We need a new Turgo runner, the bladed wheel that the water jet strikes from one side, for our small-hydro generator sets. Owners of hill schemes want a wheel that runs about 8,000 hours a year in slightly silty river water, and they want worn blades repaired, not the wheel scrapped. The site is 150 m of head and 0.75 m³/s. The nozzle throws one 135 mm jet at 22.5° to the wheel's face, and we can shift its aim in or out. The generator is rated at 800 kW at 750 rpm, so the wheel must carry that. I'd accept 700 kW as the least we deliver. It turns anticlockwise seen from the jet side. If the load drops off, it must survive 1,500 rpm for ten minutes.

It hangs on the end of a horizontal 170 mm shaft, with 155 mm between shoulder and end nut, both 240 mm across. The shoulder is on the jet side. The key is a DIN 6885 40 x 22, 140 mm long with square ends. It stays in the shaft when the wheel comes off, and the wheel has to be pulled and lifted with the casing lid open. Keep the wheel under 1,100 mm across and 350 kg, for the casing and the site hoist. Balance it to G6.3.

We'll make 60 a year, and I'd like the works cost under €12,000 each. We're a heavy fabrication works with big lathes but no five-axis machine that takes a wheel this size, and there's money for only one shaped tool.

## Design

**What the water and the shaft ask**

The jet leaves at 0.97 × √(2 × 9.81 × 150) = 52.6 m/s and carries ½ × 753 kg/s × 52.6² = 1,040 kW. The cases are:
- Rating: 800 kW / 78.5 rad/s = 10.2 kN·m. The jet brings 753 kg/s × 52.6 m/s × sin 22.5° = 15 kN of axial push, and the water keeps part of it as it leaves. I take 11 kN, toward the nut.
- Jet on a standing wheel: about twice the rated torque, 20 kN·m.
- Runaway: 1,500 rpm, four times the centrifugal load of normal running.
- Fatigue: each blade is struck once a turn, 750 × 60 × 8,000 = 360 million times a year.

**1. Let blade speed set the diameter**

An impulse wheel works best near half the jet's speed along the rim: cos 22.5° / 2 = 0.46 of jet speed. I take 0.47, or 24.7 m/s, which at 750 rpm puts the aim at radius 315. Scaling the wheel up to the 1,100 mm limit would put the aim near 357 and the blades at 0.53, too fast for this jet.

The inlet runs from radius 230 to 410. The jet covers 247.5 to 382.5 on the radius through its centre, and its slanted footprint reaches no further than about 384. All of it enters the blades.

**2. Build the wheel from separate blades**

- Cut from solid: a 970 x 155 disc weighs about 890 kg for a 316 kg wheel. Some 570 kg of stainless would go to chips, which works against the €12,000, and it needs the five-axis machine we lack.
- Cast in one piece: one flaw risks the whole wheel, and the passages must be smoothed from their ends.
- Welded from a hub, loose blades and a ring: hub and ring are turned, and identical blades share one wax die. Blades are smoothed while loose. This wins, at the price of 52 seams.

**3. Hold the blades at both ends**

With four blades in the jet, each takes 10.2 kN·m / 0.32 m / 4 = 8.0 kN around the wheel and 2.75 kN along the axis, 8.4 kN together. On a 180 mm span loaded in the middle, an open-tipped blade sees 8.4 × 90 = 760 N·m at its root. Rigidly fixed at both ends it would see 8.4 × 180 / 8 = 190 N·m; the ring gives a little, so the truth lies between. The ring earns its 99 kg.

**4. Choose 26 blades by what the welder can reach**

The footprint is 135 / sin 22.5° = 353 mm long and the pitch at radius 315 is 76 mm, so four or five blades share the jet. At the hub's inlet end the blades stand about 22 mm apart, square to their walls. With 36 blades that falls to about 14 mm, hardly more than a burr for an R6 blend. With 18, only about three blades share the jet and each carries some 40% more (26 / 18 = 1.44).

**5. Shape the blade to turn the water without choking it**

Seen from the moving blade, water arrives at 31 m/s and 40° to the wheel's plane. The mid-surface starts at about 43° to the rim direction and leaves at about 22° the other way in mid span, a turn of well over 100°.

The wall is 2 mm at the inlet edge, about 17 in the belly and 5 at the outlet. Toward the inlet, the feet flare to 8 mm. The fullest passage takes in a patch of jet 76 mm long around the wheel and 135 mm wide, so it needs about 76 × 135 × sin 40° = 6,600 mm² at its outlet before friction slows the water. I estimate at least 7,300 mm² there, still to be tested.

The belly's thickness has a price: just behind the inlet edge, the back lies a few degrees flatter than the arriving water, so some water brushes it.

**6. Make the seats fit both the water and the assembly**

The hub wall narrows from radius 230 to 219 along the blade roots, so the hub can be lowered in from the inlet side. The ring's inside is 410 at the top, 395 at its nose and 476 at the underside, where it clears the way for water leaving outward. Blades therefore cannot slide straight in. They come from the outlet side and hook over the nose.

**7. Put metal in the hub only where it works**

The bosses are 244 mm across, with flat faces 241 across inside the edge break, to meet the 240 mm shoulder and nut. Between them the disc is 90 mm thick, with a 40 mm recess on the inlet side. Filling the recess and the step under the disc, and squaring the ring's bevel, would add about 40 kg and break the 350 kg limit.

The keyway is 40 wide, 9.4 deep and open at both ends, so the hub passes over the seated key. Key pressure is 10.2 kN·m / 0.085 m / (9 × 140 mm²) = 95 MPa, and 187 MPa at standstill. Four M24 holes on a 340 circle in the outlet side take eye bolts and puller studs.

Those eye bolts serve while the wheel lies flat. On the horizontal shaft they would be pulled sideways, over 70 mm to one side of the centre of mass, and hands can't hold 316 kg from tipping. So the ring has two M16 holes in its outside, opposite each other for balance and clear of the seams. They sit 111 mm from the outlet-side boss face, and the centre of mass about 95. The ring's bevel is only 22 mm deep, which leaves a straight band for the eye bolt's 35 mm collar.

**8. Use one steel throughout**

All three pieces are 17-4PH stainless. It resists river water, can be cast and forged, and takes weld, so worn edges can be built up again. Plain steel would rust at every worn edge.

**Making**

- Blade, 1,560 a year: investment cast with its weld bevels. The die needs a clear pull and edges of at least 2 mm. Root faces are turned to fit, with stock left on them and on the inlet edge.
- Hub, 60: pierced forging, turned, with round inside corners and stock on the fits.
- Ring, 60: ring-rolled blank, turned to one section all round.
- Bought finished parts: none stay in the runner. Eye bolts and puller belong to the service kit.

**Assembly**

1. Lay the ring on trestles, inlet side up, and mark 26 pitches.
2. Bring each blade up from the outlet side, hook it over the nose and clamp it.
3. Lower in the hub, centre it and tack every joint.
4. Preheat. Weld opposite blades in turn, right through, from both sides of the wheel.
5. Stress relieve near 600 °C, grind the seams to R6 and crack-test.
6. In one set-up, face hub land, inlet edges and ring top to one plane, and finish bore, upper boss face and ring outside. Turn the wheel over and face the other boss true to the bore. Then slot the keyway and tap the holes in hub and ring.
7. Balance by grinding the ring's underside, polish, passivate and recheck.

**Check against the brief**

- Under 1,100 mm: met, 970.
- Under 350 kg: met, 316 with welds.
- Fit on shaft, shoulder, nut and key: met in size. The bore is 170 H7 and the length over bosses 155. The key's strength isn't shown: it must be of a steel that takes the 187 MPa at standstill, and the brief doesn't say which steel it is.
- Removal over the seated key: met by the open keyway and the M24 holes for the puller.
- Lifting: met. With one of the ring's holes turned to the top, an M16 eye bolt to DIN 580 is pulled straight, and it is rated at 700 kg. It sits about 16 mm to one side of the centre of mass, so the free wheel hangs some 2° out of true. A push of 3,100 N × 16 / 1,018 = 49 N at the bottom of the ring rights it. The eye bolt must come out before the wheel turns under water.
- Anticlockwise from the jet side: met. The hollow faces take the jet that way round.
- At least 700 kW: to be tested. I estimate 72 to 83% of the jet's power, or 750 to 860 kW, so the full 800 is not certain.
- 1,500 rpm: to be tested. The ring's own hoop stress is 7,800 × 69² = 37 MPa. Carrying every blade's 28 kN pull would add 26 MPa. At the edges of the ring's two holes the sum rises about threefold, to 190 MPa. The worst place in the blades is their ring end, estimated at 160 MPa.
- Carrying the 800 kW load for 8,000 hours a year: to be tested. The seams are the weak spot, so no unfused root may remain and they need regular crack tests. Their stress range at each strike must still be worked out, and held against the fatigue limit of such welds in water, before release.
- Slightly silty water: wear not shown. The 2 mm inlet edges are the thinnest, and their loss per 1,000 hours has to be measured on the first wheel to set the repair interval.
- G6.3: to be tested on each wheel. It allows 0.08 mm of offset, about 50 g at the rim.
- Repairable blades: to be tested. The steel takes weld, but the repair procedure needs a trial.
- One shaped tool: met by the single blade die.
- 60 a year: to be tested. It hangs on welding capacity.
- €12,000: not costed. The shared die, turned hub and ring, and loose-blade smoothing serve it; the seams work against it. Castings, forging, ring blank and welding hours must be priced before release.

Two more risks remain. Blades pass the jet at 26 × 12.5 = 325 Hz, and I estimate the nearest natural frequency at 370 Hz, so the first wheel gets a tap test. A runaway crosses that frequency at 370 × 60 / 26 = 854 rpm, so the stress in passing it, and any frequencies up to the 650 Hz of 1,500 rpm, must be worked out too. The tightest weld is on the blade's back at the ring's nose, where the electrode must lean over hard; it needs a trial joint.

design.py (build123d, millimetres) builds the pieces and their assembly, and ends with product, the parts list, where each made piece names the folder of its shop programs. Its other words: bodies: what moves as one, the first standing still; joins: how the copies of a body hold; order: each copy with the way it comes from, and how far; show: about six seconds of the product at work; stands: false if it is held, hung or bolted down; mounted: what a wall, door or bench holds; spins: how it spins; part_of: the larger machine; yearly: how many are made in a year; spec: the ratings, loads, sizes and flows of such a product; tools: tool points with their payload.

FILE: design.py
"""Turgo turbine runner, 800 kW at 150 m head and 750 rpm: 26 cast blades welded between a hub and a ring."""

from math import comb, cos, exp, hypot, pi, radians, sin

from build123d import *


STEEL = "stainless steel 17-4PH"
HEIGHT = 155  # from boss face to boss face
INLET_Z = 152  # hub land, inlet edges and ring top lie in this plane
EDGE_BREAK = 1.5

# Hub
HUB_R = 230
HUB_UNDERSIDE_R, HUB_UNDERSIDE_Z = 217, 22  # the wall ends just under the blade roots, and leaves their seams open
BOSS_R, BOSS_FOOT_R = 122, 135
RECESS_R, RECESS_FOOT_R, RECESS_DEPTH = 193, 178, 40
HUB_FILLET = 8
BORE_D = 170  # ISO 286 H7, on the turbine's shaft
KEY_W, KEY_DEPTH, KEY_CORNER = 40, 9.4, 1  # keyway for a parallel key DIN 6885 40 x 22, slotted right through
KEY_ANGLE = -45
LIFT_HOLES, LIFT_CIRCLE = 4, 340  # in the underside, for eye bolts DIN 580 M24 and the studs of a puller
LIFT_THREAD, LIFT_THREAD_DEPTH, LIFT_CORE, LIFT_CORE_DEPTH = 24, 40, 21, 50

# Ring
RING_INNER_R, RING_TOP_R, RING_OUTER_R = 410, 463, 485
RING_DEPTH, BEVEL_DEPTH = 61, 22
EYE_Z, EYE_ANGLES = 111, (-89, 91)  # in the outside, clear of the seams, for an eye bolt DIN 580 M16 near the centre of mass
EYE_THREAD, EYE_THREAD_DEPTH, EYE_CORE, EYE_CORE_DEPTH = 16, 30, 14, 36

# Blade
BLADES = 26
FIRST_BLADE = -108
# The control points of the mid-surface: (radius, degrees in the sense of rotation, depth under the inlet plane).
# Each row is a streamline from inlet to outlet; the first is also the hub's wall, and the last the ring's.
CAMBER = [
    [(HUB_R, 12, 0), (HUB_R, 32, 52), (229, 32, 68), (219, 21, 120)],
    [(275, 25, 0), (315, 36, 44), (314, 35, 101), (293, 20, 142)],
    [(320, 24, 0), (339, 30, 35), (366, 33, 125), (424, 11, 127)],
    [(365, 21, 0), (343, 25, 32), (385, 26, 114), (473, 12, 135)],
    [(RING_INNER_R, 19, 0), (385, 24, 42), (382, 30, 52), (476, 9, RING_DEPTH)],
]
WALL = [2, 21, 21, 5]  # control values square to the blade, from inlet to outlet: a crescent 17 thick
BLEND, BLEND_SPAN = 6, 0.045  # toward the inlet both feet flare into their welds: added wall, share of the span
BEVEL = [2, 14, 18, 3]  # control values for the height of each foot's double bevel, which the weld fills
ROOT_FACE, ROOT_GAP = 2, 0.15  # turned, between the two bevels
ROOT_SHIFT = [0.33, 0.1]  # toward the back in the belly, where the welder has least room: share of the wall at hub and ring
WAY_OUT = [(-45, -25, -35), (0, 0, -150)]  # off the ring's nose, then between its neighbours to the outlet side

# Duty
KILOWATTS, RPM = 800, 750  # from one jet of 135 at 22.5 degrees to the inlet face, aimed at radius 315
WETTED = 4  # blades in the jet at one time
THRUST = 11000  # N along the axis
RUNAWAY_RPM = 1500  # with the generator's load lost
BLADE_KG = 3.5  # with its welds


def bezier(values, t):
    n = len(values) - 1
    return sum(comb(n, i) * t**i * (1 - t) ** (n - i) * value for i, value in enumerate(values))


def camber(span, flow):
    """A point of the mid-surface. span: 0 at the hub, 1 at the ring; flow: 0 at the inlet, 1 at the outlet."""
    r, angle, depth = (bezier([bezier([p[k] for p in row], flow) for row in CAMBER], span) for k in range(3))
    return Vector(r * cos(radians(angle)), r * sin(radians(angle)), INLET_Z - depth)


def ways(span, flow, step=1e-4):
    """Over the span (in mm a span), along the streamline, and round the wheel."""
    point = camber(span, flow)
    return ((camber(span + step, flow) - point) / step, (camber(span, flow + step) - point).normalized(),
            Vector(-point.Y, point.X).normalized())


def span_at(foot, flow, height):
    """The span that lies this high over the hub's wall (foot 0) or the ring's (foot 1)."""
    over, along, around = ways(foot, flow)
    return foot + (1 - 2 * foot) * height / over.dot(along.cross(around).normalized())


def blade_cut(share, flow):
    """The middle of the wall and the way through it. share: 0 at the hub's bevel, 1 at the ring's."""
    span = bezier([span_at(foot, flow, bezier(BEVEL, flow)) for foot in (0, 1)], share)
    over, along, around = ways(span, flow)
    across = around - along * (flow * along.dot(around))  # level at the inlet edge, square at the outlet edge
    wall = bezier(WALL, flow) + BLEND * (1 - flow) ** 4 * (exp(-share / BLEND_SPAN) + exp((share - 1) / BLEND_SPAN))
    return camber(span, flow), across * (wall / across.dot(over.cross(along).normalized()))


def root_cut(foot, flow, gap=ROOT_GAP):
    """The same on a foot's root face."""
    middle, through = blade_cut(foot, flow)
    middle += through * (ROOT_SHIFT[foot] * sin(pi * flow))
    end = camber(span_at(foot, flow, gap), flow)
    root = Vector(middle.X, middle.Y).normalized() * hypot(end.X, end.Y) + (0, 0, end.Z)
    return root, through * (ROOT_FACE / through.cross(ways(foot, flow)[1]).length)


def blade_section(cuts):
    """Back, outlet edge, hollow face and inlet edge on one streamline."""
    back, hollow = (Edge.make_spline([middle + through * side for middle, through in cuts], parameters=list(range(len(cuts))))
                    for side in (0.5, -0.5))
    return [back, Edge.make_line(back @ 1, hollow @ 1), hollow, Edge.make_line(hollow @ 0, back @ 0)]


def blade_loft(gaps=(ROOT_GAP,), stations=28, points=24):
    """Through sections that crowd toward the feet, then straight on to a root section at each gap."""
    flows = [i / points for i in range(points + 1)]
    body = [blade_section([blade_cut(sin(pi / 2 * i / stations) ** 2, flow) for flow in flows]) for i in range(stations + 1)]
    faces = list(Shell.make_loft([Wire(section) for section in body]).faces())
    for foot, section in enumerate((body[0], body[-1])):
        for gap in gaps:
            before, section = section, blade_section([root_cut(foot, flow, gap) for flow in flows])
            faces += map(Face.make_surface_from_curves, before, section)
        faces.append(Face.make_surface_from_curves(section[0], section[2]))
    return Solid(Shell(faces)).fix()


def make_blade():
    with BuildPart() as blade:
        add(blade_loft())
    return blade.part


def seat(row):
    """The wall of hub or ring that a row of the blade stands on."""
    return Bezier(*[(r, INLET_Z - depth) for r, _, depth in row])


def hub_section():
    bore_r, floor_z = BORE_D / 2, INLET_Z - RECESS_DEPTH
    with BuildSketch() as section:
        with BuildLine():
            wall = seat(CAMBER[0])
            Polyline(wall @ 1, (HUB_UNDERSIDE_R, HUB_UNDERSIDE_Z), (BOSS_R, HUB_UNDERSIDE_Z), (BOSS_R, 0), (bore_r, 0), (bore_r, HEIGHT),
                     (BOSS_R, HEIGHT), (BOSS_FOOT_R, floor_z), (RECESS_FOOT_R, floor_z), (RECESS_R, INLET_Z), wall @ 0)
        make_face()
        fillet([v for v in section.vertices() if v.Y in (floor_z, HUB_UNDERSIDE_Z)], HUB_FILLET)
        chamfer([v for v in section.vertices() if v.Y in (0, HEIGHT) or v.X == RECESS_R], EDGE_BREAK)
    return section.sketch


def make_hub():
    section = hub_section()
    with BuildPart() as hub:
        with BuildSketch(Plane.XZ):
            add(section)
        revolve(axis=Axis.Z)
        with BuildSketch():  # keyway
            RectangleRounded(BORE_D / 2 + KEY_DEPTH, KEY_W, KEY_CORNER, rotation=KEY_ANGLE, align=(Align.MIN, Align.CENTER))
        extrude(amount=HEIGHT, mode=Mode.SUBTRACT)
        with Locations(Plane.XY.offset(HUB_UNDERSIDE_Z).reverse()), PolarLocations(LIFT_CIRCLE / 2, LIFT_HOLES):
            CounterBoreHole(LIFT_CORE / 2, LIFT_THREAD / 2, LIFT_THREAD_DEPTH, LIFT_CORE_DEPTH)
    return hub.part


def ring_section():
    with BuildSketch() as section:
        with BuildLine():
            wall = seat(CAMBER[-1])
            Polyline(wall @ 0, (RING_TOP_R, INLET_Z), (RING_OUTER_R, INLET_Z - BEVEL_DEPTH),
                     (RING_OUTER_R, INLET_Z - RING_DEPTH), wall @ 1)
        make_face()
        chamfer(section.vertices().group_by(Axis.X)[-1].sort_by(Axis.Y)[0], EDGE_BREAK)
    return section.sketch


def make_ring():
    section = ring_section()
    with BuildPart() as ring:
        with BuildSketch(Plane.XZ):
            add(section)
        revolve(axis=Axis.Z)
        with Locations(*[Rot(Z=angle) * Location((RING_OUTER_R, 0, EYE_Z), (0, 90, 0)) for angle in EYE_ANGLES]):
            CounterBoreHole(EYE_CORE / 2, EYE_THREAD / 2, EYE_THREAD_DEPTH, EYE_CORE_DEPTH)
    return ring.part


blade_angles = {f"Blade-{i + 1}": FIRST_BLADE + i * 360 / BLADES for i in range(BLADES)}

if __name__ == "__main__":
    blade = make_blade()
    assembly = Compound(children=[
        Location() * make_hub(),  # Hub-1
        *[Rot(Z=angle) * blade for angle in blade_angles.values()],  # Blade
        Location() * make_ring(),  # Ring-1
    ])

# In the middle of each blade: the jet's drive and thrust on the wetted ones, and the pull of all at runaway speed.
belly = camber(0.4, 0.5)
drive = KILOWATTS * 1e6 / (RPM * pi / 30) / ((HUB_R + RING_INNER_R) / 2)
jet = (ways(0.4, 0.5)[2] * drive - (0, 0, THRUST)) / WETTED
whirl = Vector(belly.X, belly.Y) / 1000 * BLADE_KG * (RUNAWAY_RPM * pi / 30) ** 2
loads = [{"on": name, "newtons": round(force.length, -2), "at": list(belly.rotate(Axis.Z, angle)),
          "way": list(force.normalized().rotate(Axis.Z, angle))}
         for force, count in ((jet, WETTED), (whirl, BLADES)) for name, angle in list(blade_angles.items())[:count]]

product = {
    "name": "Turgo turbine runner",
    "yearly": 60,
    "part_of": "Turgo water turbine",
    "pieces": {
        "Hub": {"folder": "hub", "material": STEEL, "finish": "polished stainless steel"},
        "Blade": {"folder": "blade", "material": STEEL, "finish": "stainless steel"},
        "Ring": {"folder": "ring", "material": STEEL, "finish": "polished stainless steel"},
    },
    "bodies": {"runner": ["Hub-1", *blade_angles, "Ring-1"]},
    # Double-bevel welds, right through: TIG roots and matching coated electrodes, from the inlet and the outlet side. They are
    # carried over the ends of each foot, ground to a blend of radius 6 and crack-tested. The weld metal is not drawn
    "joins": [[name, seat, "weld"] for seat in ("Hub-1", "Ring-1") for name in blade_angles],
    "order": [
        {"put": ["Ring-1"]},  # each blade is clamped to it at an index mark; all are tacked once the hub is in
        *[{"put": [name], "path": [list(Vector(move).rotate(Axis.Z, angle)) for move in WAY_OUT]} for name, angle in blade_angles.items()],
        {"put": ["Hub-1"], "from": [0, 0, 1], "travel": 200},
    ],
    "stands": False,  # in use it hangs on the turbine's shaft
    "mounted": ["Hub-1"],  # keyed to that shaft and clamped between its shoulder and end nut
    "spins": {"axis": [0, 0, 1], "at": [0, 0, 0]},
    "show": [{"move": {"spin": 360}, "seconds": 6, "steady": True}],
    "spec": {
        "size": [2 * RING_OUTER_R, 2 * RING_OUTER_R, HEIGHT],
        "grams": 316000,
        "mates": [["Hub-1", f"keyed hub {BORE_D}"]],
        "swap": {"pull": [0, 0, -1], "grip": "Hub-1", "live": False, "tools": True},
        "loads": loads,
    },
}
